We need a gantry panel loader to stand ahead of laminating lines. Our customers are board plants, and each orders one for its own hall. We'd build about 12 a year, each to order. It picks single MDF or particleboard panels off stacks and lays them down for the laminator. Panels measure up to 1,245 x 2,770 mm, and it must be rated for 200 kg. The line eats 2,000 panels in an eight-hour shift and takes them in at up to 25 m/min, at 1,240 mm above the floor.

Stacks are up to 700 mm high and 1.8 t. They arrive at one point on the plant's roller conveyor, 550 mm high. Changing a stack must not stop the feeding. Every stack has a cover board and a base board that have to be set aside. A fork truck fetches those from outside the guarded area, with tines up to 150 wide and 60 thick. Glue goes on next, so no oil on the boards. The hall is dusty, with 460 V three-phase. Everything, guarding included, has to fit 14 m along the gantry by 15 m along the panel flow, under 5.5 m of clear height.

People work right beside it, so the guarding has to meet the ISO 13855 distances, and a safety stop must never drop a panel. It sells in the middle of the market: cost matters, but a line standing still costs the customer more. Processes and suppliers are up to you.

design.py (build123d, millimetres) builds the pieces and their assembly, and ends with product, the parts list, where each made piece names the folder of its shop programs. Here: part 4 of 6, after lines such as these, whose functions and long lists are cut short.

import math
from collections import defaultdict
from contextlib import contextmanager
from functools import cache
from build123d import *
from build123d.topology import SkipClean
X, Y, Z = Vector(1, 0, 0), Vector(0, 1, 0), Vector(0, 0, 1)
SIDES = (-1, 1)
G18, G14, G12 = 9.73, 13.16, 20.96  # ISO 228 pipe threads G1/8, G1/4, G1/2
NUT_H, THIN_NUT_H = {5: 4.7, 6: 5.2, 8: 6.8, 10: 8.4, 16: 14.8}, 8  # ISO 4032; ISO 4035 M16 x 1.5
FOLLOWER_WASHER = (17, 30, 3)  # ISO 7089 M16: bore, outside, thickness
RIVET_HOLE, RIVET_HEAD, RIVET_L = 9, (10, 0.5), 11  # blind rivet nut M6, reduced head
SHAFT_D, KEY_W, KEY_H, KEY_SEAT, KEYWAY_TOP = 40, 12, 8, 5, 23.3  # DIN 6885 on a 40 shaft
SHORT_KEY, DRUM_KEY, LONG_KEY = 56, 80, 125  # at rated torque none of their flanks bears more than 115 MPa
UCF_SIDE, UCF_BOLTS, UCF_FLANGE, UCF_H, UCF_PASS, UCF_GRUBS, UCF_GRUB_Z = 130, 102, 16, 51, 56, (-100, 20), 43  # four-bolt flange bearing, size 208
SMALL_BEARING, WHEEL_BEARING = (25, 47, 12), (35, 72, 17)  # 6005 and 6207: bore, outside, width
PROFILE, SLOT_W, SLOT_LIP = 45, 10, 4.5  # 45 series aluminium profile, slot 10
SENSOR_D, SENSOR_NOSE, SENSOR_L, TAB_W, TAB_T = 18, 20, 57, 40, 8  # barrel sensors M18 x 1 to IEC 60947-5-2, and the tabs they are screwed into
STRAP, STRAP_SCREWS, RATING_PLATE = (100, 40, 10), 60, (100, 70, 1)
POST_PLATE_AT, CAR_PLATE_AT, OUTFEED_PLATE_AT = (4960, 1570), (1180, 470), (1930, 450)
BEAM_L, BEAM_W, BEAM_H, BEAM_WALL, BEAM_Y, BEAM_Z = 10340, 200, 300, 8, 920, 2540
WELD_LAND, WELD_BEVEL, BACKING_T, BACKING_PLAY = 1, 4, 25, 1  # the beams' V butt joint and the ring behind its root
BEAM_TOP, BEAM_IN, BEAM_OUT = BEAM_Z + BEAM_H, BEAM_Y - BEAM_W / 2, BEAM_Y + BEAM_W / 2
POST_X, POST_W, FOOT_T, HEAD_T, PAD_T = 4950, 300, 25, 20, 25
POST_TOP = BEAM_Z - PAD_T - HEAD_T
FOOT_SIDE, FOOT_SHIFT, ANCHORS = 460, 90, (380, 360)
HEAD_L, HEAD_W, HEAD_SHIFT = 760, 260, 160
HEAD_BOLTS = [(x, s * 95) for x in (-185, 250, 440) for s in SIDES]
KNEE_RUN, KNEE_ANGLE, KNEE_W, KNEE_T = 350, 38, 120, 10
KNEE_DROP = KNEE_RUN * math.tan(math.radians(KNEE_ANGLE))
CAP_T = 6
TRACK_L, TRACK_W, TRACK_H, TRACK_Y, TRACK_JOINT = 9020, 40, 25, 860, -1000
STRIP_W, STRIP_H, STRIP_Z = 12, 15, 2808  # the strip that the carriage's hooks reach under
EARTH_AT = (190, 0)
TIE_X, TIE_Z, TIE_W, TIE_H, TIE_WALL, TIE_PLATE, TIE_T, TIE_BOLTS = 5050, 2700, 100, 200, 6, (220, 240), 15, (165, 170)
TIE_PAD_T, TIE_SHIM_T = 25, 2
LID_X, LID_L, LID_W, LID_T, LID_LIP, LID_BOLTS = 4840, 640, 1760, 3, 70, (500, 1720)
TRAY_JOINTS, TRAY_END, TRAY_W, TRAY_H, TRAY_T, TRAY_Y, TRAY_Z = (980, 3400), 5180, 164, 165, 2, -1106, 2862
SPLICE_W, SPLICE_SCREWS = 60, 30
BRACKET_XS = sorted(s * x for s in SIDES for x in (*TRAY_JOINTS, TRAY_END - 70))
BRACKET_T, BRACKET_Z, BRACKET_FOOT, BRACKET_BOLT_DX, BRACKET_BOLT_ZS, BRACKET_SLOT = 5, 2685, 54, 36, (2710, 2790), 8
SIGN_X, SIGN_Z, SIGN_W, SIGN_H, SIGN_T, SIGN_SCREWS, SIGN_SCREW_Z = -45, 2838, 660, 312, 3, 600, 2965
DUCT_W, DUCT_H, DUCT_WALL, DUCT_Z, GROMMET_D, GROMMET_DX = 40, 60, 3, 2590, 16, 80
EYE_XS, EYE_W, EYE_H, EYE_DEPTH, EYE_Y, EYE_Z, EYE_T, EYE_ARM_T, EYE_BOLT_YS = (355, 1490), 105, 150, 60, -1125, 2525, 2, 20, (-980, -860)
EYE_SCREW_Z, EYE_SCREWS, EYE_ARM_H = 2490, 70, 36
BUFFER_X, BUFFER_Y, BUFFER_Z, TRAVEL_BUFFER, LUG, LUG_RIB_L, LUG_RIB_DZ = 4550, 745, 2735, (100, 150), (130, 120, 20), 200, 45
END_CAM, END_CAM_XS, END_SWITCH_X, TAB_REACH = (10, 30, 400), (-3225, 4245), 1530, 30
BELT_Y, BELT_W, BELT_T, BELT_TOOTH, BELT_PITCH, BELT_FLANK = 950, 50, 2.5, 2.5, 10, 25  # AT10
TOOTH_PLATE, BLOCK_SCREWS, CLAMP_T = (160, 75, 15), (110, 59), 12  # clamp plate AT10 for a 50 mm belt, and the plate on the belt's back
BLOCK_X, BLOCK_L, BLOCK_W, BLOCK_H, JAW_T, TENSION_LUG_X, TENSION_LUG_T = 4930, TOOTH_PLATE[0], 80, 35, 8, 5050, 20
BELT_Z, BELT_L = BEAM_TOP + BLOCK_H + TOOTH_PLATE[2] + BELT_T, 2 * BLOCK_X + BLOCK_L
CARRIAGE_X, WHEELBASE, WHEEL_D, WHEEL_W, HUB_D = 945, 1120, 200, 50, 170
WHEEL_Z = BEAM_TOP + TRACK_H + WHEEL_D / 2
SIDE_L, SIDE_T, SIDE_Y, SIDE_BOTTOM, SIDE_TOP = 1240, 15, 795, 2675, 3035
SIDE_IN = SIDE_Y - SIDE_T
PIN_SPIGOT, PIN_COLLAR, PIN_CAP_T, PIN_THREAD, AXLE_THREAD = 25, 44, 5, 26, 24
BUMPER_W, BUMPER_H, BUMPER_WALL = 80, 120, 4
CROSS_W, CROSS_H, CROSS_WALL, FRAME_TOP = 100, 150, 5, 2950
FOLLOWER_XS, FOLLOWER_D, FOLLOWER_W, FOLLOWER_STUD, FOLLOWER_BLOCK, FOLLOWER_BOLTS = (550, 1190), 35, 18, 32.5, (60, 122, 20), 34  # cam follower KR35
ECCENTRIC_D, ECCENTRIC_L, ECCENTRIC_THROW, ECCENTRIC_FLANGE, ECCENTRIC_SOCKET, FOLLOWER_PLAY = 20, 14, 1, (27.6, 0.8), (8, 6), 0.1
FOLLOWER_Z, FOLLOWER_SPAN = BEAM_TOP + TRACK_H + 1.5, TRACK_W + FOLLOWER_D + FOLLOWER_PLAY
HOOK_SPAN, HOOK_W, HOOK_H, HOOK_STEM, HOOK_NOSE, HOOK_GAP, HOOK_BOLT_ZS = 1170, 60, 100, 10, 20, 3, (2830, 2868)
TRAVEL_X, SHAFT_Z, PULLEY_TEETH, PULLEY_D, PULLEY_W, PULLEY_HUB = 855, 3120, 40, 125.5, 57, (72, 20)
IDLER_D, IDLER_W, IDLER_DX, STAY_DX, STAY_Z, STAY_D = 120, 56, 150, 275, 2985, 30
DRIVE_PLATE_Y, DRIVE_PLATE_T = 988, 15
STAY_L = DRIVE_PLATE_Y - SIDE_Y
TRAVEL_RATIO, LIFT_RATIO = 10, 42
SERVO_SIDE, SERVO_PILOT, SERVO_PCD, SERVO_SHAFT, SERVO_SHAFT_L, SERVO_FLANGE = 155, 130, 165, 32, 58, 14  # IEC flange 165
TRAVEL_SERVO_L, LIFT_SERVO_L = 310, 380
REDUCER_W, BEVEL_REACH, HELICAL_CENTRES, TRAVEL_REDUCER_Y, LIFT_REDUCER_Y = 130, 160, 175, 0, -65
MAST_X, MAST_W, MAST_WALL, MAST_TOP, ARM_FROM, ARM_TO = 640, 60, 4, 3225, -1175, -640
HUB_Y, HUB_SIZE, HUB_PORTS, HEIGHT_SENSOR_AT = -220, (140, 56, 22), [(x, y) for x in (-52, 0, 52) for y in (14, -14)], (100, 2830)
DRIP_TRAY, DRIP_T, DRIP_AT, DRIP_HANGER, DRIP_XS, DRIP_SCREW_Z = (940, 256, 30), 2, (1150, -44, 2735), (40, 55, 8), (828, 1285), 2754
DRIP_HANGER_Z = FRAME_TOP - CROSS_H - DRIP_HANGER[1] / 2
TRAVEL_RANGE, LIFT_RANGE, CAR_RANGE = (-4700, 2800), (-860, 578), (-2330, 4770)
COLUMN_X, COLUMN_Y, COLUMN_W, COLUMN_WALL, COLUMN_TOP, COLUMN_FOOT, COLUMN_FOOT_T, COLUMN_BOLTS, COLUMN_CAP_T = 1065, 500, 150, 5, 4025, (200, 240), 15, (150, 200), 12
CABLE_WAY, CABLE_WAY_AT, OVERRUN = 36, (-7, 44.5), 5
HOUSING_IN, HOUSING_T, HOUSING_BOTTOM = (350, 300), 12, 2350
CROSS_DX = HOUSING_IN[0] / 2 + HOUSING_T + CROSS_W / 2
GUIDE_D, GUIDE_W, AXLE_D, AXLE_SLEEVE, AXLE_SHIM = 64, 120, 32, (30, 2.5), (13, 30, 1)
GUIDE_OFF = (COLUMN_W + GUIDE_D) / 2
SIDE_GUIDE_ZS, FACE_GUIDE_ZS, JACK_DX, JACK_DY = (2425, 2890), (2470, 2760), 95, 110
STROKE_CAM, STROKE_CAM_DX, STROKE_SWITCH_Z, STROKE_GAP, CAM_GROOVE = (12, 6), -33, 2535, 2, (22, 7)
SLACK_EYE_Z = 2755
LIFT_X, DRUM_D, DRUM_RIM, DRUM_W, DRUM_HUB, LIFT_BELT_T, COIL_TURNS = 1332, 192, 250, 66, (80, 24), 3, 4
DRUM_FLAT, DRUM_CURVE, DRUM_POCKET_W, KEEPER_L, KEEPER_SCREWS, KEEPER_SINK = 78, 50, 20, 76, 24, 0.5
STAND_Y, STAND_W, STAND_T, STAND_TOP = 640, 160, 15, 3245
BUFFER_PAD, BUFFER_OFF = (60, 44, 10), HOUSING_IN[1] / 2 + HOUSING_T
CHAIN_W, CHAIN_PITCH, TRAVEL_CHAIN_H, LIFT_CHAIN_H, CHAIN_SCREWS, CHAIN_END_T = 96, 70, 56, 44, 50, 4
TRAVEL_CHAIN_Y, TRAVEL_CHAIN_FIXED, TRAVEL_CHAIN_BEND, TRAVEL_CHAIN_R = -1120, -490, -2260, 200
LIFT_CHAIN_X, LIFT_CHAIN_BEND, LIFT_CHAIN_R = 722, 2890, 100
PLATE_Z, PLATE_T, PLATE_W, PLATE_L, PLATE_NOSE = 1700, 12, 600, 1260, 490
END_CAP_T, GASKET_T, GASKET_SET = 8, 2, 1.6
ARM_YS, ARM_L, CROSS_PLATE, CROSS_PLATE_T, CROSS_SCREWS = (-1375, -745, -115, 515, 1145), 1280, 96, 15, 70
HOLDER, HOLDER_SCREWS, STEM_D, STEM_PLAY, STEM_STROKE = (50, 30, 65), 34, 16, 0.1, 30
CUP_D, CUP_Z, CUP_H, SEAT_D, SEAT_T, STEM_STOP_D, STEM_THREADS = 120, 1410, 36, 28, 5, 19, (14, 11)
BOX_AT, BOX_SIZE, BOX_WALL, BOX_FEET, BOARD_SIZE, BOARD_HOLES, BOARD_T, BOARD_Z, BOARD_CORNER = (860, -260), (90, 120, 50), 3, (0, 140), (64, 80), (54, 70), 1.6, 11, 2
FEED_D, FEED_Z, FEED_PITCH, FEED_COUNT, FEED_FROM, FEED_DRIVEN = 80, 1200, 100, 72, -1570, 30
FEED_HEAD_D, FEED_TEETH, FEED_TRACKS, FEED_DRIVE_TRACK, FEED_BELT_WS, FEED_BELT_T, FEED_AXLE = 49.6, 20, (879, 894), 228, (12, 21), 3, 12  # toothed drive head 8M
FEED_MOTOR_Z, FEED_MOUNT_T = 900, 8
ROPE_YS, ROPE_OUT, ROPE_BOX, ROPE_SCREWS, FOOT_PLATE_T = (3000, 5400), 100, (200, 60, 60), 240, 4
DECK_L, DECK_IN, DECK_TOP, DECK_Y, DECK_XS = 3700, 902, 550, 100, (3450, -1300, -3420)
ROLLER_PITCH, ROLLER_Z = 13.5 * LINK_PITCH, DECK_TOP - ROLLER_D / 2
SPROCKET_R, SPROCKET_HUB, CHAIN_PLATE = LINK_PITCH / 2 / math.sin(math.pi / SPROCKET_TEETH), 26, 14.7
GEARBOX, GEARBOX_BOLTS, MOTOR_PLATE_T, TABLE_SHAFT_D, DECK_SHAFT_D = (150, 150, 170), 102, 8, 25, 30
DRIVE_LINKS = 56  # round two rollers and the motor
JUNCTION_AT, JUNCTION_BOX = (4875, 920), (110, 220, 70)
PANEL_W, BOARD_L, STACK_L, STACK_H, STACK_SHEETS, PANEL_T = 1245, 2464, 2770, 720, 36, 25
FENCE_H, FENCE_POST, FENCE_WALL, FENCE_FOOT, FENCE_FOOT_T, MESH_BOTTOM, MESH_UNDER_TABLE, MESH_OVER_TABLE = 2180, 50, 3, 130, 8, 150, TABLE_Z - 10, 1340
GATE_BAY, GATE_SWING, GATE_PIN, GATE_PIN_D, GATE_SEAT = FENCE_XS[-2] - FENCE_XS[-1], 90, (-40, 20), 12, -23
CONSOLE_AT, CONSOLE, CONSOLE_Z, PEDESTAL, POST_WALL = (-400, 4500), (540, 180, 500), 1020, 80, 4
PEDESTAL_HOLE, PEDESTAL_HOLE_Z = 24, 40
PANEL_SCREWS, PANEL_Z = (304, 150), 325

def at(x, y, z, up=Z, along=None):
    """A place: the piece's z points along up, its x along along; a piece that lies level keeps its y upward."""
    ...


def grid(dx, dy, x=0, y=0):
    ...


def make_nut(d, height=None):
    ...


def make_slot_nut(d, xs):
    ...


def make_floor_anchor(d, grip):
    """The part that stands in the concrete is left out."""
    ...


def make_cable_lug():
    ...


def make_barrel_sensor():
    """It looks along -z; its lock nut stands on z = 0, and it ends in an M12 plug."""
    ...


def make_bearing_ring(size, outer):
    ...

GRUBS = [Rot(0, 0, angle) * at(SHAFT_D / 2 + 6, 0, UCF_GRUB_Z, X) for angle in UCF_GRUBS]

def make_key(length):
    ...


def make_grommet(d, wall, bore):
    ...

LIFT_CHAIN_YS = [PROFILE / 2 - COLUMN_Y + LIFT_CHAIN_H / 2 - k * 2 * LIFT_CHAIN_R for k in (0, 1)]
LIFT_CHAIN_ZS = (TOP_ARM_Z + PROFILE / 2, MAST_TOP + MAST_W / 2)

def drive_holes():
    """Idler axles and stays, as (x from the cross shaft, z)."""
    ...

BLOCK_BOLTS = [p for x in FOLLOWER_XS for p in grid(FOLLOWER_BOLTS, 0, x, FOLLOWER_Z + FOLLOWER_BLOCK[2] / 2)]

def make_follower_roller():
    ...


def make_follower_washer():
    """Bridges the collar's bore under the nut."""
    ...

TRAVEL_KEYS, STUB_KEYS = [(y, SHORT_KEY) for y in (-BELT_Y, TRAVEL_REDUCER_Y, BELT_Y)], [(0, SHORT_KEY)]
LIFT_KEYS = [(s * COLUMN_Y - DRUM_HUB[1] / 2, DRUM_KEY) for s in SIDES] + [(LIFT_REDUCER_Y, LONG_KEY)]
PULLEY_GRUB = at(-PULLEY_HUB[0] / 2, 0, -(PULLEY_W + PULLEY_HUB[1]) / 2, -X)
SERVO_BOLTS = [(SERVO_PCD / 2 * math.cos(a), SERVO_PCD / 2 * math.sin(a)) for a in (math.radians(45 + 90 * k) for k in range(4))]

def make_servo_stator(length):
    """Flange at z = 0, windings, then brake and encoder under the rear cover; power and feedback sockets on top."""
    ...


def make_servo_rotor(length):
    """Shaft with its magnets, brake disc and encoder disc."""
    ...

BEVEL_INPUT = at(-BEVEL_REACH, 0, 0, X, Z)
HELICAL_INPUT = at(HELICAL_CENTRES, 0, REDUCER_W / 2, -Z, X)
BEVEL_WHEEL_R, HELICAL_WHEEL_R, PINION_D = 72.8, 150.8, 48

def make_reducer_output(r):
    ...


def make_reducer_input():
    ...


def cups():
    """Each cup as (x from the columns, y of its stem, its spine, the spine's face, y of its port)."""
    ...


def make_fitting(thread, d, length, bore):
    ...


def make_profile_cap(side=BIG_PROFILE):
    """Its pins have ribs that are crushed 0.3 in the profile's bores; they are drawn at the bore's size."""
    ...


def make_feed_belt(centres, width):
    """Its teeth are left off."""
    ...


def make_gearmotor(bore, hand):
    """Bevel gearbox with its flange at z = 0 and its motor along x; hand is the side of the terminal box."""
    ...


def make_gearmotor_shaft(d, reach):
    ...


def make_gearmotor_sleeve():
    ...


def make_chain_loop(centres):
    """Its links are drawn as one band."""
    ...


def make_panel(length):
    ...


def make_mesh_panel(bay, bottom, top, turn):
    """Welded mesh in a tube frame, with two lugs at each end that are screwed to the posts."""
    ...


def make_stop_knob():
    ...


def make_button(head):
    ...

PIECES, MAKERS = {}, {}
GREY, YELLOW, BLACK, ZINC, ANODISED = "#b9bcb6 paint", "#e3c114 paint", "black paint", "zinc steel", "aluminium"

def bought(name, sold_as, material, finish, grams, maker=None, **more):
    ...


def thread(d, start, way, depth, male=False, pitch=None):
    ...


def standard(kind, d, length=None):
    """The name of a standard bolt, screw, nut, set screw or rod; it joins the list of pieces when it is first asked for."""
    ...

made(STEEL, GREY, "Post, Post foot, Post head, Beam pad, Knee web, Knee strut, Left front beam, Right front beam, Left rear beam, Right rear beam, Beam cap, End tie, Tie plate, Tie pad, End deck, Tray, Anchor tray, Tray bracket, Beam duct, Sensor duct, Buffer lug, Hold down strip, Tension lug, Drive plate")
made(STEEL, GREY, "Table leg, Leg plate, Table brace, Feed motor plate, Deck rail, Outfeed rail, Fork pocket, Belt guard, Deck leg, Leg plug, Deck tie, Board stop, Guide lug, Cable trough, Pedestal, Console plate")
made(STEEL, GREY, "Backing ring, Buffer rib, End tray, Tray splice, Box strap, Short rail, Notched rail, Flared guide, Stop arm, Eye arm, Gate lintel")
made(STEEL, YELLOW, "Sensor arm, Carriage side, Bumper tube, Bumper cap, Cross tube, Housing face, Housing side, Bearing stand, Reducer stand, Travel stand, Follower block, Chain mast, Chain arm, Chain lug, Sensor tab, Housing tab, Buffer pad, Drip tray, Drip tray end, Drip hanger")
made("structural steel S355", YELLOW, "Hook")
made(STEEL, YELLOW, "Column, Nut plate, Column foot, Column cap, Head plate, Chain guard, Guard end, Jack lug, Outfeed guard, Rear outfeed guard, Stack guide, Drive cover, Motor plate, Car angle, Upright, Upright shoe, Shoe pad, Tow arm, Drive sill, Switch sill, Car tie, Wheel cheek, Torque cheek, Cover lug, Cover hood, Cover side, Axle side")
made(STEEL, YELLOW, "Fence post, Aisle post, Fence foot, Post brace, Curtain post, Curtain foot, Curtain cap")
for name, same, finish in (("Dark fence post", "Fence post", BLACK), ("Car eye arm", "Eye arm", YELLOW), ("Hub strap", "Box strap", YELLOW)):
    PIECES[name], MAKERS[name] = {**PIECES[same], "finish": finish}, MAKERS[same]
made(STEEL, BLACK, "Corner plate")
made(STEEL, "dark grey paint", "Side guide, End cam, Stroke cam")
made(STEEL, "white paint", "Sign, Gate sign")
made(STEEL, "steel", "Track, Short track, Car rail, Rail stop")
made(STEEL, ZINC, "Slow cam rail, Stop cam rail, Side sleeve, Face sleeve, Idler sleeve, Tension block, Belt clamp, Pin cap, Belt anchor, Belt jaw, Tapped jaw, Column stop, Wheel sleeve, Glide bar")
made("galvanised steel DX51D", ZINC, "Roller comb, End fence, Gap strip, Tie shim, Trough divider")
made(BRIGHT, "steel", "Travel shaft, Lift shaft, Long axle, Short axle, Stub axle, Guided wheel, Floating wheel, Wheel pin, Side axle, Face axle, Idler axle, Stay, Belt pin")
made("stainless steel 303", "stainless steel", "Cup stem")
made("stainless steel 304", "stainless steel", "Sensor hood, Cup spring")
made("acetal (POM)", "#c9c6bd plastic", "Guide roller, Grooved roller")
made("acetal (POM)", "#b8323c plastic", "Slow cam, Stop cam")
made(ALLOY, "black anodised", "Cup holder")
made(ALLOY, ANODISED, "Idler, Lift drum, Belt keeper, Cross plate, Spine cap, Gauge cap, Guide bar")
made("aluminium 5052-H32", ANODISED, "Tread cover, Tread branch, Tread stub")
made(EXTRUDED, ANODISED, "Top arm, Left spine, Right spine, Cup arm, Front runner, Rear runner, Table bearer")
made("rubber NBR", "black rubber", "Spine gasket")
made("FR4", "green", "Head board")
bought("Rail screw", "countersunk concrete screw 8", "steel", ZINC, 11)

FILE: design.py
bought("Rivet nut", "blind rivet nut M6, reduced head, steel", "steel", ZINC, 3.4, threads=[thread(6, (0, 0, -4.5), -Z, RIVET_L - 4.5)])
bought("Earth lug", "ring cable lug 16 mm2 for M8", "copper", "tin", 7, make_cable_lug)
PIECES["Follower nut"], MAKERS["Follower nut"] = {"bought": "ISO4035 M16x1.5"}, lambda: make_nut(16, THIN_NUT_H)
PIECES["Follower washer"], MAKERS["Follower washer"] = {"bought": "ISO7089 M16"}, make_follower_washer
for kind, size, grams in (("Duct", (GROMMET_D, DUCT_WALL, 8), 2), ("Column", (CABLE_WAY, PLATE_T, 28), 10), ("Pedestal", (PEDESTAL_HOLE, POST_WALL, 14), 4)):
    bought(f"{kind} grommet", f"cable grommet for a {size[0]} mm hole in a {size[1]} mm wall", "rubber EPDM", "black rubber", grams, lambda size=size: make_grommet(*size))
bought("Axle shim", "shim washer 13 x 30 x 1", "steel", "steel", 4.5)
bought("Slot nut", "slot nut M8, slot 10", "steel", ZINC, 17, lambda: make_slot_nut(8, (0,)), threads=[thread(8, (0, 0, -1), -Z, 8.5)])
bought("Twin slot nut", "twin slot nut M6, slot 10", "steel", ZINC, 48, lambda: make_slot_nut(6, (-HOLDER_SCREWS / 2, HOLDER_SCREWS / 2)), threads=[thread(6, (s * HOLDER_SCREWS / 2, 0, -1), -Z, 8.5) for s in SIDES])
for length in (SHORT_KEY, DRUM_KEY, LONG_KEY):
    bought(f"Key {length}", f"parallel key DIN 6885 A 12 x 8 x {length}", "steel C45", "steel", round(0.72 * length), lambda length=length: make_key(length))
for kind, sold_as, size, grams in (("Small", "ball bearing 6005-2RS C3", SMALL_BEARING, 80), ("Wheel", "ball bearing 6207-2RS C3", WHEEL_BEARING, 290)):
    bought(f"{kind} bearing outer", sold_as, "bearing steel 100Cr6", "bright steel", 0.65 * grams, lambda size=size: make_bearing_ring(size, True))
    bought(f"{kind} bearing inner", sold_as, "bearing steel 100Cr6", "bright steel", 0.35 * grams, lambda size=size: make_bearing_ring(size, False))
sold_as = "flanged bearing unit UCF208, shaft 40, sealed, with grub screws"
bought("Flange bearing housing", sold_as, "cast iron", BLACK, 1600)
bought("Flange bearing insert", sold_as, "bearing steel 100Cr6", "bright steel", 330, threads=[thread(8, grub.position, -Plane(grub).z_dir, 6) for grub in GRUBS])
for kind, sold_as, grams in (("Follower", "cam follower KR35 with hexagon socket", 90), ("Eccentric", "cam follower KRE35 with eccentric collar and hexagon socket", 100)):
    bought(f"{kind} stud", sold_as, "bearing steel 100Cr6", "bright steel", grams, threads=[thread(16, (0, 0, FOLLOWER_STUD), -Z, 17, True, 1.5)])
    bought(f"{kind} roller", sold_as, "bearing steel 100Cr6", "bright steel", 80, make_follower_roller)
sold_as = "heavy-duty wheel 200 x 50, 1000 kg, polyurethane tread bonded to a cast iron centre, with two seats for 6207"
bought("Wheel hub", sold_as, "cast iron", BLACK, 5200)
bought("Wheel tyre", sold_as, "TPU", "#c9c6bd plastic", 550)
bought("Buffer", "rubber end buffer 75 x 60 with M12 stud", "rubber NR", "black rubber", 300, threads=[thread(12, (0, 0, 0), -Z, PLATE_T, True)])
bought("Travel buffer", "cellular polyurethane crane buffer 100 x 150, 1.2 kJ, with M12 stud", "TPU", "black rubber", 800, threads=[thread(12, (0, 0, 0), -Z, LUG[2], True)])
bought("Toothed plate", "clamp plate AT10 for a 50 mm belt, 160 x 75 x 15", "aluminium", ANODISED, 430)
bought("Travel belt", "open toothed belt AT10, 50 wide, steel cords", "TPU", "black rubber", 3000)
bought("Travel belt loop", "open toothed belt AT10, 50 wide, steel cords", "TPU", "black rubber", 200)
bought("Travel pulley", "timing pulley AT10, 40 teeth, 50 mm belt, bore 40 with keyway", "aluminium", ANODISED, 1800, threads=[thread(8, PULLEY_GRUB.position, X, (PULLEY_HUB[0] - SHAFT_D) / 2)])
bought("Lift belt", "flat lifting belt 50 x 3, steel cords, 12 kN working pull", "TPU", "#9aa0a6 plastic", 420)
bought("Lift belt coil", "flat lifting belt 50 x 3, steel cords, 12 kN working pull", "TPU", "#9aa0a6 plastic", 840)
for axis, rating, brake, length, grams in (("Travel", "4 kW 12.7 N m 9 A", 14, TRAVEL_SERVO_L, 19000), ("Lift", "5.5 kW 17.5 N m 12 A", 40, LIFT_SERVO_L, 25000)):
    sold_as = f"servo motor 460 V {rating} 3000 rpm with spring-applied brake {brake} N m and multiturn absolute encoder"
    bought(f"{axis} servo stator", sold_as, "aluminium", BLACK, 0.75 * grams, lambda length=length: make_servo_stator(length))
    bought(f"{axis} servo rotor", sold_as, "steel", "steel", 0.25 * grams, lambda length=length: make_servo_rotor(length))
for kind, sold_as, motor, wheel, grams in (("Bevel", f"bevel-helical reducer {TRAVEL_RATIO}:1, 400 N m, hollow shaft 40", BEVEL_INPUT, BEVEL_WHEEL_R, 20000), ("Helical", f"parallel-shaft helical reducer {LIFT_RATIO}:1, 820 N m, hollow shaft 40", HELICAL_INPUT, HELICAL_WHEEL_R, 36000)):
    taps = [thread(12, (x, y, -REDUCER_W / 2), Z, 22) for x, y in grid(UCF_BOLTS, UCF_BOLTS)] + [thread(10, (motor * Pos(*p)).position, Plane(motor).z_dir, 20) for p in SERVO_BOLTS]
    bought(f"{kind} reducer", sold_as, "cast iron", "dark grey paint", 0.7 * grams - 800, threads=taps)
    bought(f"{kind} reducer output", sold_as, "steel", "steel", 0.3 * grams, lambda wheel=wheel: make_reducer_output(wheel))
    bought(f"{kind} reducer input", sold_as, "steel", "steel", 800, make_reducer_input)
for kind, rating, grams, bore, hand, shaft in (
    ("Table", "0.75 kW 119 rpm 50 N m", 19000, TABLE_SHAFT_D, -1, lambda: make_gearmotor_shaft(TABLE_SHAFT_D, 45)),
    ("Deck", "1.1 kW 27 rpm 280 N m", 28000, DECK_SHAFT_D, -1, lambda: make_gearmotor_shaft(DECK_SHAFT_D, 85)),
    ("Mirrored", "1.1 kW 27 rpm 280 N m, left hand", 28000, DECK_SHAFT_D, 1, lambda: make_gearmotor_shaft(DECK_SHAFT_D, 85)),
    ("Car", "0.37 kW 9.5 rpm 310 N m with brake", 30000, 55, -1, make_gearmotor_sleeve),
):
    sold_as = f"bevel gear motor 460 V {rating}"
    bought(f"{kind} gearmotor", sold_as, "aluminium", "#5d6670 paint", grams, lambda size=(bore, hand): make_gearmotor(*size), threads=[thread(10, (x, y, 0), Z, 20) for x, y in grid(GEARBOX_BOLTS, GEARBOX_BOLTS)])
    bought(f"{kind} gearmotor shaft", sold_as, "steel", "steel", 3400, shaft)
bought("Travel chain", "energy chain 96 x 56, bend radius 200, moving end", "PA6-GF30", "black plastic", 5200)
bought("Travel chain bed", "energy chain 96 x 56, bend radius 200, fixed end", "PA6-GF30", "black plastic", 3000)
bought("Lift chain", "energy chain 96 x 44, bend radius 100, moving end", "PA6-GF30", "black plastic", 1700)
bought("Lift chain root", "energy chain 96 x 44, bend radius 100, fixed end", "PA6-GF30", "black plastic", 550)
bought("Car chain", "gliding energy chain 96 x 44, bend radius 100, moving end", "PA6-GF30", "black plastic", 5600)
bought("Car chain bed", "gliding energy chain 96 x 44, bend radius 100, fixed end", "PA6-GF30", "black plastic", 4300)
bought("Optical sensor", "laser distance sensor 24 V 3 W", "zinc", "black plastic", 250, threads=[thread(4, (s * EYE_SCREWS / 2, 0, 0), Z, 10) for s in SIDES])
for name, sold_as in (("Photo eye", "photoelectric sensor M18, 24 V 1 W, with background suppression"), ("Proximity switch", "inductive proximity switch M18, flush, range 5 mm, 24 V 0.5 W"), ("Height sensor", "laser distance sensor M18, 24 V 2 W, to 3 m")):
    bought(name, sold_as, "brass", "nickel", 70, make_barrel_sensor, threads=[thread(SENSOR_D, (0, 0, 0), -Z, SENSOR_NOSE, True)])
bought("Sensor hub", "passive distribution box 24 V, six M12 sockets", "PA6", "black plastic", 180)
bought("Junction box", "junction box 110 x 220 x 70 with terminals and three cable glands", "PC", "light grey plastic", 550)
bought("Rating plate", "self-adhesive rating plate 100 x 70", "aluminium", ANODISED, 19)
# A cup that finds no panel under it shuts itself.
bought("Cup plate", "vacuum suction cup 120 mm, flat, G1/4 male, self-closing", "aluminium", ANODISED, 230, threads=[thread(G14, (0, 0, CUP_H), Z, 10, True)])
bought("Cup lip", "vacuum suction cup 120 mm, flat, G1/4 male, self-closing", "TPU", "dark grey rubber", 70)
bought("Stem elbow", "push-in elbow G1/8 for 8 mm tube", "brass", "nickel", 35, threads=[thread(G18, (0, 0, 0), -Z, 8, True)])
bought("Tube fitting", "push-in fitting G1/8 for 8 mm tube", "brass", "nickel", 14, lambda: make_fitting(G18, 13, 20, 8), threads=[thread(G18, (0, 0, 0), -Z, 6, True)])
bought("Hose barb", "hose fitting G1/2 for 25 mm hose", "brass", "nickel", 70, lambda: make_fitting(G12, 25, 40, 16), threads=[thread(G12, (0, 0, 0), -Z, 6, True)])
bought("Screw plug", "screw plug G1/4 with seal", "brass", "nickel", 15, threads=[thread(G14, (0, 0, 0), -Z, END_CAP_T, True)])
bought("Gauge case", "vacuum gauge 63 mm, -1 to 0 bar, G1/4 back entry", "steel", BLACK, 100, threads=[thread(G14, (0, 0, 0), -Z, END_CAP_T, True)])
bought("Gauge dial", "vacuum gauge 63 mm, -1 to 0 bar, G1/4 back entry", "aluminium", "white paint", 15)
bought("Blower", "side-channel blower 460 V 2.2 kW, -30 kPa, with relief valve", "aluminium", "#6f757b paint", 27000)
bought("Filter", "vacuum filter with 50 mm inlet", "steel", "stainless steel", 1800)
bought("Vacuum valve", "three-way vacuum solenoid valve 24 V 8 W, open to the blower without current, with check valve and vacuum switch", "aluminium", ANODISED, 1300)
bought("Terminal box", "terminal enclosure 90 x 120 x 53 with cable glands", "PC", "light grey plastic", 170, threads=[thread(3, (x, y, BOARD_Z), -Z, 8) for x, y in grid(*BOARD_HOLES)] + [thread(4, (x, y, BOX_SIZE[2]), -Z, 12) for x, y in grid(BOX_SIZE[0] - 12, BOX_SIZE[1] - 12)])
bought("Terminal lid", "lid for terminal enclosure 90 x 120", "PC", "light grey plastic", 40)
bought("Profile cap", "end cap for profile 90 x 90", "PA6", "black plastic", 35)
bought("Arm cap", "end cap for profile 45 x 45", "PA6", "black plastic", 9, lambda: make_profile_cap(PROFILE))
bought("Post cap", "tube end plug for tube 50 x 50 x 3", "LDPE", "light grey plastic", 18)
bought("Gusset", "gusset 85 x 85 for profile 45", "aluminium A380", BLACK, 190)
bought("Wire basket", "wire cable tray 100 x 50 with hold-down plates", "steel", ZINC, 2900)
bought("Table basket", "wire cable tray 100 x 50 with hanger straps", "steel", ZINC, 4300)
bought("Feed roller", "conveyor roller 80 x 1808 with toothed head 8M, 20 teeth, ball bearings and spring-loaded axle", "steel", "#c4c2ba paint", 6000)
bought("Driven roller", "conveyor roller 80 x 1808 with toothed head 8M, 20 teeth, ball bearings and spring-loaded axle", "steel", "#c4c2ba paint", 6600)
bought("Feed axle", "conveyor roller 80 x 1808 with toothed head 8M, 20 teeth, ball bearings and spring-loaded axle", "steel", ZINC, 1400)
bought("Feed belt", "timing belt 8M, 45 teeth, 12 wide, carbon cords", "TPU", "black rubber", 20, lambda: make_feed_belt(FEED_PITCH, FEED_BELT_WS[0]))
bought("Feed drive belt", "timing belt 8M, 95 teeth, 21 wide, carbon cords", "TPU", "black rubber", 75, lambda: make_feed_belt(FEED_Z - FEED_MOTOR_Z, FEED_BELT_WS[1]))
bought("Feed pulley", "timing pulley 8M, 20 teeth, bore 25 with keyway", "steel", "blackened steel", 290, threads=[thread(6, (3.2 - FEED_HEAD_D / 2, 0, 10), X, 9)])
bought("Stack roller", "conveyor roller 108 x 1720 with twin sprocket 10B-1 and ball bearings", "steel", "#4a4a4c paint", 16000)
bought("Stack axle", "conveyor roller 108 x 1720 with twin sprocket 10B-1 and ball bearings", "steel", "steel", 6900, threads=[thread(12, (0, 0, s * DECK_IN), Z * -s, 24) for s in SIDES])
bought("Drive sprocket", "hub sprocket 10B-1, 13 teeth, bore 30 with keyway and set screw hole", "steel C45", "steel", 450, threads=[thread(6, (-SPROCKET_HUB, 0, 11), X, SPROCKET_HUB - DECK_SHAFT_D / 2)])
bought("Chain loop", "roller chain 10B-1, simplex, 40 pitches", "steel", "grey steel", 600, lambda: make_chain_loop(ROLLER_PITCH))
bought("Drive chain", f"roller chain 10B-1, simplex, {DRIVE_LINKS} pitches", "steel", "grey steel", 840)
bought("Long chain loop", "roller chain 10B-1, simplex, 67 pitches with an offset link", "steel", "grey steel", 1000, lambda: make_chain_loop(2 * ROLLER_PITCH))
bought("Levelling foot", "levelling foot M16 with anchor plate", "steel", ZINC, 800, threads=[thread(16, (0, 0, 22), Z, 118, True)])
bought("Limit switch", "limit switch 24 V with sprung roller plunger", "zinc", "#3f78b5 paint", 250)
bought("Switch plunger", "limit switch 24 V with sprung roller plunger", "PA6", "black plastic", 30)
bought("Supply box", "terminal box 620 x 500 x 210 with terminals for 460 V 40 A and 24 V, and 36 cable glands M20", "steel", "dark grey paint", 26000)
bought("Light curtain", "safety light curtain 24 V, type 4, 1320 high, 30 mm resolution", "aluminium", BLACK, 2100)
bought("Gate leaf", f"guard mesh door for a bay of {GATE_BAY}, with knuckles, handle and lock tongue", "steel", BLACK, 12000)
bought("Gate hinge", "lift-off hinge pin for a guard door, with stop", "steel", ZINC, 420)
for name, knob, sold_as, grams in (("Gate lock", "Gate stop knob", "guard-locking switch 24 V 6 W, two channels, with emergency stop, two buttons and escape release", 1400), ("Stop station", "Station knob", "emergency stop station 68 x 68, two channels, on a post bracket", 260)):
    bought(name, sold_as, "PA6", "#e3c114 plastic", grams)
    bought(knob, sold_as, "PA6", "red plastic", 25, make_stop_knob)
bought("Rope switch", "rope-pull emergency stop 24 V, two channels, with tensioner, reset and bracket", "zinc", "light grey paint", 1500)
bought("Rope eye", "stand-off eye bolt M8 for a pull rope", "steel", ZINC, 120, threads=[thread(8, (0, 0, 0), -Z, 10, True)])
bought("Beacon", "signal beacon 24 V 3 W, M20 stem", "PC", "#d9731a plastic", 200, threads=[thread(20, (0, 0, 0), -Z, 12, True)])
bought("Console case", "operator enclosure 540 x 500 x 180", "aluminium", "light grey paint", 9000, threads=[thread(10, (x, y, 0), Z, 12) for x, y in grid(FENCE_FOOT, FENCE_FOOT)] + [thread(4, (x, CONSOLE[1] / 2, z), -Y, 4) for x, z in grid(*PANEL_SCREWS, 0, PANEL_Z)])
bought("Touch panel", "touch panel 12 inch 24 V 20 W", "PC", "#30384a plastic", 2200)
bought("Push button", "push button 22 mm 24 V with clamp ring", "PA6", "black plastic", 45, lambda: make_button(24))
bought("Stop button", "emergency stop 22 mm, two channels, with clamp ring", "PA6", "red plastic", 80, lambda: make_button(40))
bought("Cover board", "MDF cover board 1245 x 2464", "MDF", "white paint", 57000, lambda: make_panel(BOARD_L), prop=True)
bought("Base board", "MDF panel 1245 x 2770", "MDF", "#1d1d1f paint", 64000, lambda: make_panel(STACK_L), prop=True)
bought("Panel stack", "stack of MDF panels 1245 x 2770", "MDF", "#1d1d1f paint", 1800000, prop=True)


def mesh_panel(bay, bottom, top, turn):
    name = f"Mesh panel {bay}" if top == FENCE_H else "Low mesh panel"
    bought(name, f"guard mesh panel {bay} x {top - bottom} with fixing lugs" + ", angled at one end" * bool(turn), "steel", BLACK, round(bay * (top - bottom) / 160), lambda: make_mesh_panel(bay, bottom, top, turn))
    return name


# Putting it together: each step places copies, and notes their body and the way they come in

PLACES, BODIES, STEPS = defaultdict(list), defaultdict(list), [[]]
JOINS, JOINTS, COUPLES, FOLLOWERS, STOPS, SPRINGS, DRIVES, MOUNTED = [], [], [], [], [], [], [], []
OWN_Z, OWN_X, AGAINST_Z = (lambda p: Plane(p).z_dir), (lambda p: Plane(p).x_dir), (lambda p: -Plane(p).z_dir)


@cache
def shape(piece):
    return MAKERS[piece]()


def copies(piece):
    return [place * shape(piece) for place in PLACES[piece]]


def numbers(vector):
    return [round(v, 4) + 0 for v in vector]


def enter(piece, place, body):
    PLACES[piece].append(place)
    BODIES[body].append(name := f"{piece}-{len(PLACES[piece])}")
    return name


def step(names, way, travel):
    STEPS[-1].append({"put": names, "in_place": way} if isinstance(way, str) else {"put": names, "from": numbers(way), "travel": travel})


def fit(piece, places, body="frame", way=OWN_Z, travel=100):
    """Copies of one piece; those that come from the same side share a step."""
    places, sides = [places] if isinstance(places, Location) else places, defaultdict(list)
    names = [enter(piece, place, body) for place in places]
    for name, place in zip(names, places):
        sides[way if isinstance(way, str) else tuple(numbers(way(place) if callable(way) else way))].append(name)
    for side, same in sides.items():
        step(same, side, travel)
    return names

def fit_unit(parts, way, travel):
    """Copies that go in together, such as the parts of one bought unit, as (piece, place, body)."""
    names = [enter(*part) for part in parts]
    step(names[:], way, travel)
    return names


def fasten(kind, d, length, places, body="frame"):
    """Screws and nuts on what turns, travels or shakes go in with medium thread-locker."""
    return fit(standard(kind, d, length), places, body, OWN_Z, (length or 30) + 2)


def anchor(d, grip, places):
    name = f"Floor anchor M{d}x{grip}"
    bought(name, f"wedge anchor M{d} with nut and washer, for a plate {grip} thick", "steel", ZINC, round(d ** 3 / 30), lambda: make_floor_anchor(d, grip))
    MOUNTED.extend(fit(name, places, travel=grip + 5))


def rivet_nuts(places, walls, body="frame"):
    join("crimp", fit("Rivet nut", places, body, travel=RIVET_L + 2), walls)


@contextmanager
def aside(way=Z, travel=300):
    """What is fitted inside is built on the bench, then brought in as one."""
    STEPS.append([])
    yield
    steps = STEPS.pop()
    name = "with " + next(n for s in steps for n in s.get("put", ())).lstrip("@").lower()
    STEPS[-1] += [{"group": name, "steps": steps}, {"put": ["@" + name], "from": numbers(way), "travel": travel}]


@cache
def bounds(name):
    piece, _, number = name.rpartition("-")
    box = piece_box(piece)
    corners = [(PLACES[piece][int(number) - 1] * Pos(x, y, z)).position for x in (box.min.X, box.max.X) for y in (box.min.Y, box.max.Y) for z in (box.min.Z, box.max.Z)]
    return [(min(v), max(v)) for v in zip(*corners)]


@cache
def piece_box(piece):
    return shape(piece).bounding_box()


def overlaps(a, b):
    return [min(p[1], q[1]) - max(p[0], q[0]) for p, q in zip(bounds(a), bounds(b))]


def join(kind, these, those):
    """Joins each of these to those that it lies against."""
    JOINS.extend([a, b, kind] for a in these for b in those if a != b and [b, a, kind] not in JOINS and all(o > -0.1 for o in overlaps(a, b)) and sorted(overlaps(a, b))[1] > 1)
    return these


def weld(piece, places, onto, body="frame", way=OWN_Z, travel=100):
    """MAG fillet welds."""
    return join("weld", fit(piece, places, body, way, travel), onto)


def hinge(name, on, place):
    JOINTS.append({"name": name, "type": "hinge", "on": on, "moves": name, "at": numbers(place.position), "axis": numbers(OWN_Z(place))})
    return name


def slide(name, on, moves, point, axis, travel, **more):
    JOINTS.append({"name": name, "type": "slide", "on": on, "moves": moves, "at": list(point), "axis": numbers(axis), "range": list(travel), **more})


def couple(follows, drive, between, **how):
    COUPLES.append({"follows": follows, "drive": drive, "between": list(between), **how})


def pattern(place, points, z=0):
    return [place * Pos(x, y, z) for x, y in points]


def ball_bearing(kind, place, fixed, turning, way, travel):
    return fit_unit([(f"{kind} bearing outer", place, turning), (f"{kind} bearing inner", place, fixed)], way, travel)


def running_wheel(pieces, kind, place, width, axle_name, on, name, travel):
    """Bearing, wheel and second bearing, pressed onto a fixed axle; returns the copy that carries the tread."""
    way, deep = OWN_Z(place), (SMALL_BEARING if kind == "Small" else WHEEL_BEARING)[2]
    rings = ball_bearing(kind, place, on, hinge(name, on, place * Pos(0, 0, width / 2)), way, travel)
    wheel = fit_unit([(piece, place, name) for piece in pieces.split(", ")], way, travel)
    rings += ball_bearing(kind, place * Pos(0, 0, width - deep), on, name, way, travel)
    join("press", rings[::2], wheel[:1])
    join("press", rings[1::2], axle_name)
    return wheel[-1:]


def flange_bearing(place, fixed, turning, travel, way=None):
    """The insert's grub screws lock it on the shaft; returns the seats of the four bolts."""
    fit_unit([("Flange bearing housing", place, fixed), ("Flange bearing insert", place, turning)], way or OWN_Z(place), travel)
    fasten("Set screw", 8, 6, [place * grub for grub in GRUBS], turning)
    return pattern(place, grid(UCF_BOLTS, UCF_BOLTS), UCF_FLANGE)


def keys(place, seats, body):
    for z, length in seats:
        fit(f"Key {length}", place * at(SHAFT_D / 2 - KEY_SEAT, 0, z, X, Z), body, travel=20)


def sensor_hub(strap, place, onto, body):
    weld(strap, place, onto, body, travel=30)
    fit("Sensor hub", place * Pos(0, 0, STRAP[2]), body, travel=40)
    fasten("Screw", 6, 30, pattern(place, grid(STRAP_SCREWS, 0), STRAP[2] + HUB_SIZE[2]), body)


def rating_plate(place, onto, body="frame"):
    join("glue", fit("Rating plate", place, body, travel=20), onto)


def build_gantry():
    """Posts, beams, ties, tray and sensors."""
    posts, ends = [], lambda sy: [at(sx * POST_X, sy * BEAM_Y, 0, Z, X * -sx) for sx in SIDES]
    for sy in SIDES:
        for base in ends(sy):
            foot_at = at(base.position.X, sy * (BEAM_Y - FOOT_SHIFT), 0)
            with aside():
                foot = fit("Post foot", foot_at)
                post = weld("Post", base * Pos(0, 0, FOOT_T), foot)
                head = weld("Post head", base * Pos(HEAD_SHIFT, 0, POST_TOP), post)
                web = weld("Knee web", base * at(POST_W / 2, KNEE_T / 2, POST_TOP, -Y), post + head, travel=200)
                weld("Knee strut", base * Pos(POST_W / 2, 0, POST_TOP - KNEE_DROP) * Rot(0, 90 - KNEE_ANGLE, 0), post + head + web, way=OWN_X, travel=400)
            MOUNTED.extend(foot)
            posts += post
            anchor(20, FOOT_T, pattern(foot_at, grid(*ANCHORS)))
    rating_plate(at(POST_PLATE_AT[0], -BEAM_OUT, POST_PLATE_AT[1], -Y), posts)
    weld("Box strap", strap := at(JUNCTION_AT[0], BEAM_IN, JUNCTION_AT[1], -Y), posts)
    fit("Junction box", strap * Pos(0, 0, STRAP[2]))
    fasten("Screw", 6, 12, pattern(strap, grid(STRAP_SCREWS, 0), STRAP[2] + FOOT_PLATE_T))
    fit("Earth lug", earth := at(POST_X + EARTH_AT[0], FOOT_SHIFT - BEAM_Y, FOOT_T))  # on bare metal
    STEPS[-1].append({"put": [enter(standard("Screw", 8, 16), earth * Pos(0, 0, 1.5), "frame")], "path": [[0, 0, 40], [300, 0, 0]]})
    tracks, middle = [], BEAM_Z + BEAM_H / 2
    for sy, piece in zip(SIDES, ("front beam", "rear beam")):
        with aside():
            girder = fit("Left " + piece, joint := at(0, sy * BEAM_Y, middle, X))
            weld("Backing ring", joint * Pos(0, -BACKING_PLAY / 2, -BACKING_T / 2), girder)
            girder += weld("Right " + piece, joint, girder)  # V butt weld through the whole wall, ground flush
            weld("Beam cap", [at(sx * BEAM_L / 2, sy * BEAM_Y, middle, X * sx) for sx in SIDES], girder)
            weld("Beam pad", [base * Pos(HEAD_SHIFT, 0, BEAM_Z - PAD_T) for base in ends(sy)], girder, way=-Z)
            weld("Tie pad", [at(sx * TIE_X, sy * BEAM_IN, TIE_Z, Y * -sy) for sx in SIDES], girder)
            lugs = weld("Buffer lug", [at(sx * BUFFER_X, sy * (BEAM_IN - LUG[0] / 2), BUFFER_Z, X * sx, Y * -sy) for sx in SIDES], girder, way=OWN_X)
            weld("Buffer rib", [at(sx * (BUFFER_X + LUG[2]), sy * BEAM_IN, BUFFER_Z + e * LUG_RIB_DZ, Z * -sx * sy, X * sx) for sx in SIDES for e in SIDES], girder + lugs, way=Y * -sy)
            weld("Tension lug", [at(sx * TENSION_LUG_X, sy * BELT_Y, BEAM_TOP, X * sx) for sx in SIDES], girder, way=Z)
            # The two lengths are clamped in line, straight within 0.5, and welded; their butt is ground flush on top and on both flanks
            short = weld("Short track", at(-TRACK_L / 2, sy * TRACK_Y, BEAM_TOP + TRACK_H / 2, X), girder, way=Z)
            tracks += weld("Track", at(TRACK_JOINT, sy * TRACK_Y, BEAM_TOP + TRACK_H / 2, X), girder + short, way=Z)
            for x in (-TRACK_L / 2, 0):
                weld("Hold down strip", at(x, sy * (BEAM_IN - STRIP_W / 2), STRIP_Z + STRIP_H / 2, X), girder, way=Y * -sy)
            if sy < 0:
                for duct, x in (("Beam duct", -BEAM_L / 2), ("Sensor duct", 0)):
                    weld(duct, at(x, -BEAM_OUT - DUCT_W / 2, DUCT_Z, X), girder, way=-Y)
                weld("End cam", [at(x - END_CAM[2] / 2, END_CAM[0] / 2 - BEAM_IN, SIDE_BOTTOM - TAB_REACH, X) for x in END_CAM_XS], girder, way=Y)
        for base in ends(sy):
            for x, y in HEAD_BOLTS:
                fasten("Bolt", 20, 40, base * at(x, y, POST_TOP, -Z))
    for sx in SIDES:
        pads = [at(sx * TIE_X, sy * (BEAM_IN - TIE_PAD_T), TIE_Z, Y * -sy) for sy in SIDES]
        plates = [pads[0], pads[1] * Pos(0, 0, TIE_SHIM_T)]
        with aside():
            weld("Tie plate", plates, fit("End tie", pads[0] * Pos(0, 0, TIE_T)), way=AGAINST_Z)
        fit("Tie shim", pads[1], way=Z, travel=300)
        fasten("Bolt", 16, 35, [p for plate_at in plates for p in pattern(plate_at, grid(*TIE_BOLTS), TIE_T)])
    fit("End deck", at(LID_X, 0, BEAM_TOP + LID_T, -Z), way=Z)
    fasten("Screw", 8, 12, pattern(at(LID_X, 0, BEAM_TOP), grid(*LID_BOLTS), LID_T))
    fit("Travel buffer", [at(sx * BUFFER_X, sy * BUFFER_Y, BUFFER_Z, X * -sx) for sx in SIDES for sy in SIDES], travel=25)
    with aside(-Y):
        trays = fit("Anchor tray", at(0, TRAY_Y, TRAY_Z, X), way=Z)
        for piece, span in (("Tray", TRAY_JOINTS), ("End tray", (TRAY_JOINTS[1], TRAY_END))):
            trays += weld(piece, [at(s * sum(span) / 2, TRAY_Y, TRAY_Z, X) for s in SIDES], trays, way=Z, travel=200)
        weld("Tray bracket", [at(x, -BEAM_OUT, BRACKET_Z, -X) for x in BRACKET_XS], trays, way=-Z)
    fasten("Screw", 8, 16, [at(x - BRACKET_BOLT_DX, -BEAM_OUT - BRACKET_T, z, -Y) for x in BRACKET_XS for z in BRACKET_BOLT_ZS])
    front = TRAY_Y - TRAY_W / 2
    fit("Tray splice", splices := [at(s * x, front, TRAY_Z + TRAY_H / 2, -Y) for s in SIDES for x in TRAY_JOINTS])
    fasten("Screw", 6, 12, seats := [p for splice in splices for p in pattern(splice, grid(SPLICE_SCREWS, 0), TRAY_T)])
    fasten("Nut", 6, None, [seat * at(0, 0, -2 * TRAY_T, -Z) for seat in seats])
    fit("Sign", at(SIGN_X, front, SIGN_Z, -Y))
    fasten("Screw", 6, 12, [at(SIGN_X + s * SIGN_SCREWS / 2, front - SIGN_T, SIGN_SCREW_Z, -Y) for s in SIDES])
    fasten("Nut", 6, None, [at(SIGN_X + s * SIGN_SCREWS / 2, front + TRAY_T, SIGN_SCREW_Z, Y) for s in SIDES])
    fit("Duct grommet", [at(x + GROMMET_DX, -BEAM_OUT - DUCT_W / 2, DUCT_Z - DUCT_H / 2) for x in EYE_XS], way=-Z, travel=10)
    fit("Sensor arm", [at(x - EYE_ARM_T / 2, EYE_Y + EYE_T, EYE_SCREW_Z, X) for x in EYE_XS], way=-Z)
    fasten("Screw", 8, 80, [at(x, y, EYE_SCREW_Z - EYE_ARM_H / 2, -Z) for x in EYE_XS for y in EYE_BOLT_YS])
    for x in EYE_XS:
        with aside(-Y):
            fit("Sensor hood", at(x, EYE_Y, EYE_Z, Y, X))
            fit("Optical sensor", at(x, EYE_Y + EYE_T, EYE_SCREW_Z, Y, X))
            fasten("Screw", 4, 10, [at(x + s * EYE_SCREWS / 2, EYE_Y, EYE_SCREW_Z, -Y) for s in SIDES])
    fasten("Screw", 6, 12, [at(x, EYE_Y, EYE_SCREW_Z, -Y) for x in EYE_XS])
    return tracks


def servo_drive(axis, kind, reducer_at, motor, ratio, travel):
    """Slides a reducer onto its cross shaft and bolts the servo motor to it."""
    flange_at, turning = reducer_at * motor, f"{axis.lower()} shaft"
    rotor = hinge(f"{axis.lower()} rotor", "carriage", flange_at)
    _, output, pinion = fit_unit([(f"{kind} reducer", reducer_at, "carriage"), (f"{kind} reducer output", reducer_at, turning), (f"{kind} reducer input", flange_at, rotor)], Y, travel)
    servo = fit_unit([(f"{axis} servo stator", flange_at, "carriage"), (f"{axis} servo rotor", flange_at, rotor)], AGAINST_Z(flange_at), 80)
    fasten("Screw", 10, 30, [flange_at * at(x, y, -SERVO_FLANGE, -Z) for x, y in SERVO_BOLTS], "carriage")
    couple(rotor, turning, (pinion, output), ratio=ratio, unit=True)
    return servo


def build_carriage(tracks):
    """Returns the guide rollers and the belt coils, which the lift turns, and the seats of the travel chain's screws."""
    body, guides, idlers, pulleys = "carriage", [], [], []
    slide("travel", "frame", body, (COLUMN_X, 0, WHEEL_Z), X, TRAVEL_RANGE)
    stroke_tab = at(COLUMN_X + STROKE_CAM_DX, -COLUMN_Y - COLUMN_W / 2 - STROKE_CAM[1] - STROKE_GAP - SENSOR_NOSE + TAB_T, STROKE_SWITCH_Z, -Y, -X)
    end_tab = at(END_SWITCH_X, -SIDE_Y, SIDE_BOTTOM - TAB_REACH, Y, Z)
    height_tab = at(COLUMN_X + CROSS_DX + CROSS_W / 2 + TAB_REACH, *HEIGHT_SENSOR_AT, Z, -X)
    with aside(Z, 700):
        across = fit("Cross tube", [at(COLUMN_X + s * CROSS_DX, SIDE_IN, FRAME_TOP - CROSS_H / 2, -Y) for s in SIDES], body)
        for y in (-COLUMN_Y, COLUMN_Y):
            with aside(-Z, 700):
                walls = fit("Housing side", [at(COLUMN_X + s * HOUSING_IN[0] / 2, y, HOUSING_BOTTOM, X * s) for s in SIDES[:1]], body)
                faces = weld("Housing face", [at(COLUMN_X, y + s * HOUSING_IN[1] / 2, HOUSING_BOTTOM, Y * s) for s in SIDES], walls, body)
                walls += weld("Housing side", at(COLUMN_X + HOUSING_IN[0] / 2, y, HOUSING_BOTTOM, X), faces, body)
                weld("Buffer pad", at(COLUMN_X, y - math.copysign(BUFFER_OFF, y), FRAME_TOP), faces, body)
                if y < 0:
                    weld("Housing tab", stroke_tab, walls, body, -Z, 220)
            join("weld", walls, across)
        weld("Bearing stand", [at(LIFT_X, s * (STAND_Y + STAND_T / 2) + STAND_T / 2, SHAFT_Z, -Y) for s in SIDES], across, body, Z, 200)
        weld("Reducer stand", at(LIFT_X, LIFT_REDUCER_Y - REDUCER_W / 2, SHAFT_Z, -Y), across, body, Z, 200)
        weld("Travel stand", at(TRAVEL_X, TRAVEL_REDUCER_Y - REDUCER_W / 2, SHAFT_Z, -Y), across, body, Z, 200)
        hangers = [(x, s) for x in DRIP_XS for s in SIDES]
        weld("Drip hanger", [at(x, DRIP_AT[1] + s * (DRIP_TRAY[1] / 2 - DRIP_T), DRIP_HANGER_Z, Y * -s) for x, s in hangers], across, body, -Z)
        with aside(-Z):
            tray = fit("Drip tray", drip := at(*DRIP_AT, X), body)
            weld("Drip tray end", [drip * at(0, DRIP_TRAY[2] / 2, s * DRIP_TRAY[0] / 2, Z * s) for s in SIDES], tray, body)
        fasten("Screw", 6, 10, [at(x, DRIP_AT[1] + s * DRIP_TRAY[1] / 2, DRIP_SCREW_Z, Y * s) for x, s in hangers], body)
        for s in SIDES:
            y = s * (SIDE_IN - BUMPER_W / 2)
            with aside(Y * s):
                bumper = fit("Bumper tube", at(CARRIAGE_X - SIDE_L / 2 + CAP_T, y, BUFFER_Z, X), body)
                weld("Bumper cap", [at(CARRIAGE_X + e * (SIDE_L / 2 - CAP_T), y, BUFFER_Z, X * e) for e in SIDES], bumper, body)
                side = weld("Carriage side", at(CARRIAGE_X, s * (SIDE_Y - SIDE_T / 2) + SIDE_T / 2, WHEEL_Z, -Y), bumper, body, Y * s)
                if s < 0:
                    weld("Sensor tab", end_tab, side, body, -Z)
                    mast = weld("Chain mast", at(MAST_X, MAST_W / 2 - SIDE_IN, BUFFER_Z + BUMPER_H / 2), side + bumper, body, Y)
                    arm = weld("Chain arm", at(MAST_X, ARM_FROM, MAST_TOP + MAST_W / 2, Y, X), mast, body, Z)
                    weld("Chain lug", at(LIFT_CHAIN_X, LIFT_CHAIN_YS[1] - LIFT_CHAIN_H / 2, LIFT_CHAIN_ZS[1], -Y), arm, body, X)
            join("weld", side, across)
        chain_screws = [at(MAST_X, TRAVEL_CHAIN_Y + s * CHAIN_SCREWS / 2, MAST_TOP, -Z) for s in SIDES]
        rivet_nuts(chain_screws, arm, body)
        weld("Sensor tab", height_tab, across, body, X)
        sensor_hub("Hub strap", at(COLUMN_X - CROSS_DX, HUB_Y, FRAME_TOP, Z, Y), across, body)
        for piece, tab in (("Proximity switch", end_tab), ("Proximity switch", stroke_tab), ("Height sensor", height_tab)):
            fit(piece, tab * Pos(0, 0, TAB_T), body, travel=25)
        fit("Photo eye", [at(COLUMN_X + HOUSING_IN[0] / 2 + HOUSING_T, s * COLUMN_Y, SLACK_EYE_Z, X) for s in SIDES], body, travel=25)

        for y in (-COLUMN_Y, COLUMN_Y):
            for level, way in ((0, -Z), (1, Z)):
                rollers = [("Face axle", HOUSING_IN[0], at(COLUMN_X - HOUSING_IN[0] / 2, y + s * GUIDE_OFF, FACE_GUIDE_ZS[level], X)) for s in SIDES]
                rollers += [("Side axle", HOUSING_IN[1], at(COLUMN_X + s * GUIDE_OFF, y - HOUSING_IN[1] / 2, SIDE_GUIDE_ZS[level], Y)) for s in SIDES]
                for piece, length, place in rollers:
                    name, kind = f"guide roller {len(guides) + 1}", "Grooved roller" if y < 0 and place is rollers[0][2] else "Guide roller"
                    with aside(way):
                        guides.append((name, *running_wheel(kind, "Small", place * Pos(0, 0, (length - GUIDE_W) / 2), GUIDE_W, fit(piece, place, body), body, name, 260), y))
                        fit(piece.replace("axle", "sleeve"), place * Pos(0, 0, (length + GUIDE_W) / 2), body, travel=130)
                fit("Axle shim", [place * Pos(0, 0, length - AXLE_SHIM[2]) for _, length, place in rollers], body, way, 220)
                fasten("Bolt", 12, 30, [place * end for _, length, place in rollers for end in (at(0, 0, -HOUSING_T, -Z), at(0, 0, length + HOUSING_T))], body)
        for out, shift, z, room, length in ((X, Y * JACK_DY, SIDE_GUIDE_ZS[0], HOUSING_IN[0], 80), (Y, X * JACK_DX, FACE_GUIDE_ZS[0], HOUSING_IN[1], 60)):
            jacks = [(at(*(Vector(COLUMN_X, y, z) + shift * e), out * s), d / 2) for y in (-COLUMN_Y, COLUMN_Y) for s in SIDES for e, d in zip(SIDES, (AXLE_D, AXLE_SLEEVE[0]))]
            fasten("Nut", 10, None, [jack * Pos(0, 0, room / 2 + HOUSING_T) for jack, _ in jacks], body)
            fasten("Bolt", 10, length, [jack * Pos(0, 0, GUIDE_OFF + r + length) for jack, r in jacks], body)

        for k, (dx, s) in enumerate(grid(WHEELBASE, 2), 1):
            place, name = at(CARRIAGE_X + dx, s * SIDE_Y, WHEEL_Z, Y * s), f"wheel {k}"
            seat = place * Pos(0, 0, TRACK_Y - WHEEL_W / 2 - SIDE_Y)
            tyre = running_wheel("Wheel hub, Wheel tyre", "Wheel", seat, WHEEL_W, fit("Wheel pin", place, body), body, name, 60)
            caps = [seat * Pos(0, 0, WHEEL_W), place * at(0, 0, -SIDE_T, -Z)]
            fit("Pin cap", caps, body, travel=30)
            fasten("Bolt", 12, 25, [cap * Pos(0, 0, PIN_CAP_T) for cap in caps], body)
            couple(name, "travel", tyre + [tracks[s > 0]], friction=True)
        fit("Follower block", [at(x, SIDE_Y + FOLLOWER_BLOCK[1] / 2, FOLLOWER_Z) for x in FOLLOWER_XS], body, Y)
        fasten("Bolt", 10, 30, [at(x, SIDE_IN, z, -Y) for x, z in BLOCK_BOLTS], body)
        # The eccentrics stand open as the carriage is lowered onto the tracks. Each is then closed on a feeler gauge at the track's
        # widest place, and held by its socket while the nut is tightened to 58 N m with medium thread-locker; they are drawn as set, at mid-throw.
        for k, (x, s) in enumerate([(x, s) for x in FOLLOWER_XS for s in SIDES], 1):
            kind, throw, washer = ("Eccentric", ECCENTRIC_THROW, FOLLOWER_WASHER[2]) if s > 0 else ("Follower", 0, 0)
            place = at(x + throw, TRACK_Y + s * FOLLOWER_SPAN / 2, FOLLOWER_Z, Z, Y * -s)
            _, roller = fit_unit([(f"{kind} stud", place, body), (f"{kind} roller", place, hinge(f"side roller {k}", body, place))], -Z, 40)
            if washer:
                fit("Follower washer", place * Pos(0, 0, FOLLOWER_BLOCK[2]), body, travel=15)
            fit("Follower nut", place * Pos(0, 0, FOLLOWER_BLOCK[2] + washer), body, travel=15)
            couple(f"side roller {k}", "travel", (roller, tracks[1]), friction=True)

        place = at(LIFT_X, 0, SHAFT_Z, Y, X)
        turning = hinge("lift shaft", body, place)
        with aside():
            fit("Lift shaft", place, turning)
            keys(place, LIFT_KEYS, turning)
            servo = servo_drive("Lift", "Helical", place * Pos(0, 0, LIFT_REDUCER_Y), HELICAL_INPUT, LIFT_RATIO, 900)
            drums = [at(LIFT_X, s * COLUMN_Y, SHAFT_Z, -Y, X) for s in SIDES]  # both the same way round, so that each belt leaves its pocket the way it winds
            for s, drum in zip(SIDES, drums):
                fit("Lift drum", drum, turning, Y * s, 280)
            fasten("Set screw", 10, 20, [drum * at(-DRUM_HUB[0] / 2, 0, (DRUM_W + DRUM_HUB[1]) / 2, -X) for drum in drums], turning)
        fasten("Bolt", 14, 30, [p for s in SIDES for p in flange_bearing(at(LIFT_X, s * (STAND_Y + STAND_T), SHAFT_Z, Y * s), body, turning, 60)], body)
        fasten("Bolt", 12, 35, pattern(at(LIFT_X, LIFT_REDUCER_Y - REDUCER_W / 2, SHAFT_Z, -Y), grid(UCF_BOLTS, UCF_BOLTS), STAND_T), body)
        DRIVES.append({"joint": "lift", "by": servo, "rated": 6200, "peak": 11000, "speed": 800, "brake": True})

        place = at(TRAVEL_X, 0, SHAFT_Z, Y, X)
        turning = hinge("travel shaft", body, place)
        with aside():
            fit("Travel shaft", place, turning)
            keys(place, TRAVEL_KEYS, turning)
            servo = servo_drive("Travel", "Bevel", place * Pos(0, 0, TRAVEL_REDUCER_Y), BEVEL_INPUT, TRAVEL_RATIO, 1200)
            for s in SIDES:
                pulleys += fit("Travel pulley", seat := at(TRAVEL_X, s * BELT_Y, SHAFT_Z, Y * s, X), turning, travel=180)
                fasten("Set screw", 8, 16, seat * PULLEY_GRUB, turning)
        fasten("Bolt", 12, 35, pattern(at(TRAVEL_X, TRAVEL_REDUCER_Y - REDUCER_W / 2, SHAFT_Z, -Y), grid(UCF_BOLTS, UCF_BOLTS), STAND_T), body)
        DRIVES.append({"joint": "travel", "by": servo, "rated": 1890, "peak": 4700, "speed": 2000, "brake": True})
        for s in SIDES:
            posts = [at(TRAVEL_X + x, s * SIDE_Y, z, Y * s) for x, z in drive_holes()]
            for place in posts[:2]:
                name = f"idler {len(idlers) + 1}"
                with aside(Y * s):
                    idlers.append((name, *running_wheel("Idler", "Small", place * Pos(0, 0, BELT_Y - IDLER_W / 2 - SIDE_Y), IDLER_W, fit("Idler axle", place, body), body, name, 80), s))
                    fit("Idler sleeve", place * Pos(0, 0, BELT_Y + IDLER_W / 2 - SIDE_Y), body, travel=20)
            fit("Stay", posts[2:], body)
            fasten("Bolt", 12, 35, [p * at(0, 0, -SIDE_T, -Z) for p in posts], body)
            fit("Drive plate", at(TRAVEL_X, s * (DRIVE_PLATE_Y + DRIVE_PLATE_T / 2) + DRIVE_PLATE_T / 2, SHAFT_Z, -Y), body, Y * s)
            fasten("Bolt", 12, 30, [p * Pos(0, 0, STAY_L + DRIVE_PLATE_T) for p in posts], body)
            fasten("Bolt", 14, 30, flange_bearing(at(TRAVEL_X, s * (DRIVE_PLATE_Y + DRIVE_PLATE_T), SHAFT_Z, Y * s), body, turning, 60), body)

    for dx, s in grid(HOOK_SPAN, 2):
        fit("Hook", at(CARRIAGE_X + dx, s * SIDE_Y, STRIP_Z - HOOK_GAP, X * s), body, X * math.copysign(1, dx), 70)
        fasten("Bolt", 12, 25, [at(CARRIAGE_X + dx, s * SIDE_IN, z, Y * -s) for z in HOOK_BOLT_ZS], body)
    blocks = [at(sx * BLOCK_X, sy * BELT_Y, BEAM_TOP + BLOCK_H / 2, X * sx) for sx in SIDES for sy in SIDES]
    fit("Tension block", blocks, way=Z)
    fit(standard("Nut", 16), [p * Pos(0, 0, BLOCK_L / 2) for p in blocks], way=Z)  # locks the belt's 2.5 kN of pretension
    fasten("Bolt", 16, 90, [p * Pos(0, 0, TENSION_LUG_X + TENSION_LUG_T - BLOCK_X) for p in blocks])
    clamps = [at(sx * BLOCK_X, sy * BELT_Y, BELT_Z) for sx in SIDES for sy in SIDES]
    fit("Toothed plate", [clamp * Pos(0, 0, -BELT_T - TOOTH_PLATE[2]) for clamp in clamps])
    runs = fit("Travel belt", [at(0, s * BELT_Y, BELT_Z, -Y) for s in SIDES], way="threaded")
    loops = fit("Travel belt loop", [at(TRAVEL_X, s * BELT_Y, SHAFT_Z, -Y) for s in SIDES], body, "threaded")
    fit("Belt clamp", clamps)  # sixteen teeth hold each end
    fasten("Screw", 8, 45, [p for clamp in clamps for p in pattern(clamp, grid(*BLOCK_SCREWS), CLAMP_T)])
    for name, idler, s in idlers:
        couple(name, "travel", (idler, runs[s > 0]), friction=True)  # rolls on the belt's back
    couple("travel shaft", idlers[-1][0], (pulleys[1], idlers[-1][1]), belt=loops[1], crossed=True, ratio=-round((IDLER_D + BELT_T) * math.pi / (PULLEY_TEETH * BELT_PITCH), 3))
    keepers = fit("Belt keeper", drums, "lift shaft", OWN_X, 60)
    fasten("Sunk screw", 8, 35, [drum * at(DRUM_D / 2 - KEEPER_SINK, 0, s * KEEPER_SCREWS / 2, X) for drum in drums for s in SIDES], "lift shaft")
    coils = fit("Lift belt coil", drums, "lift shaft", "wound")
    join("clamp", keepers, coils)
    return guides, coils, chain_screws


def cups_at(stroke):
    """The joints of the cups that the cover board presses in: all but the last row."""
    return {f"cup {k}": stroke for k, (_, y, *_) in enumerate(cups(), 1) if y < ARM_YS[-2]}
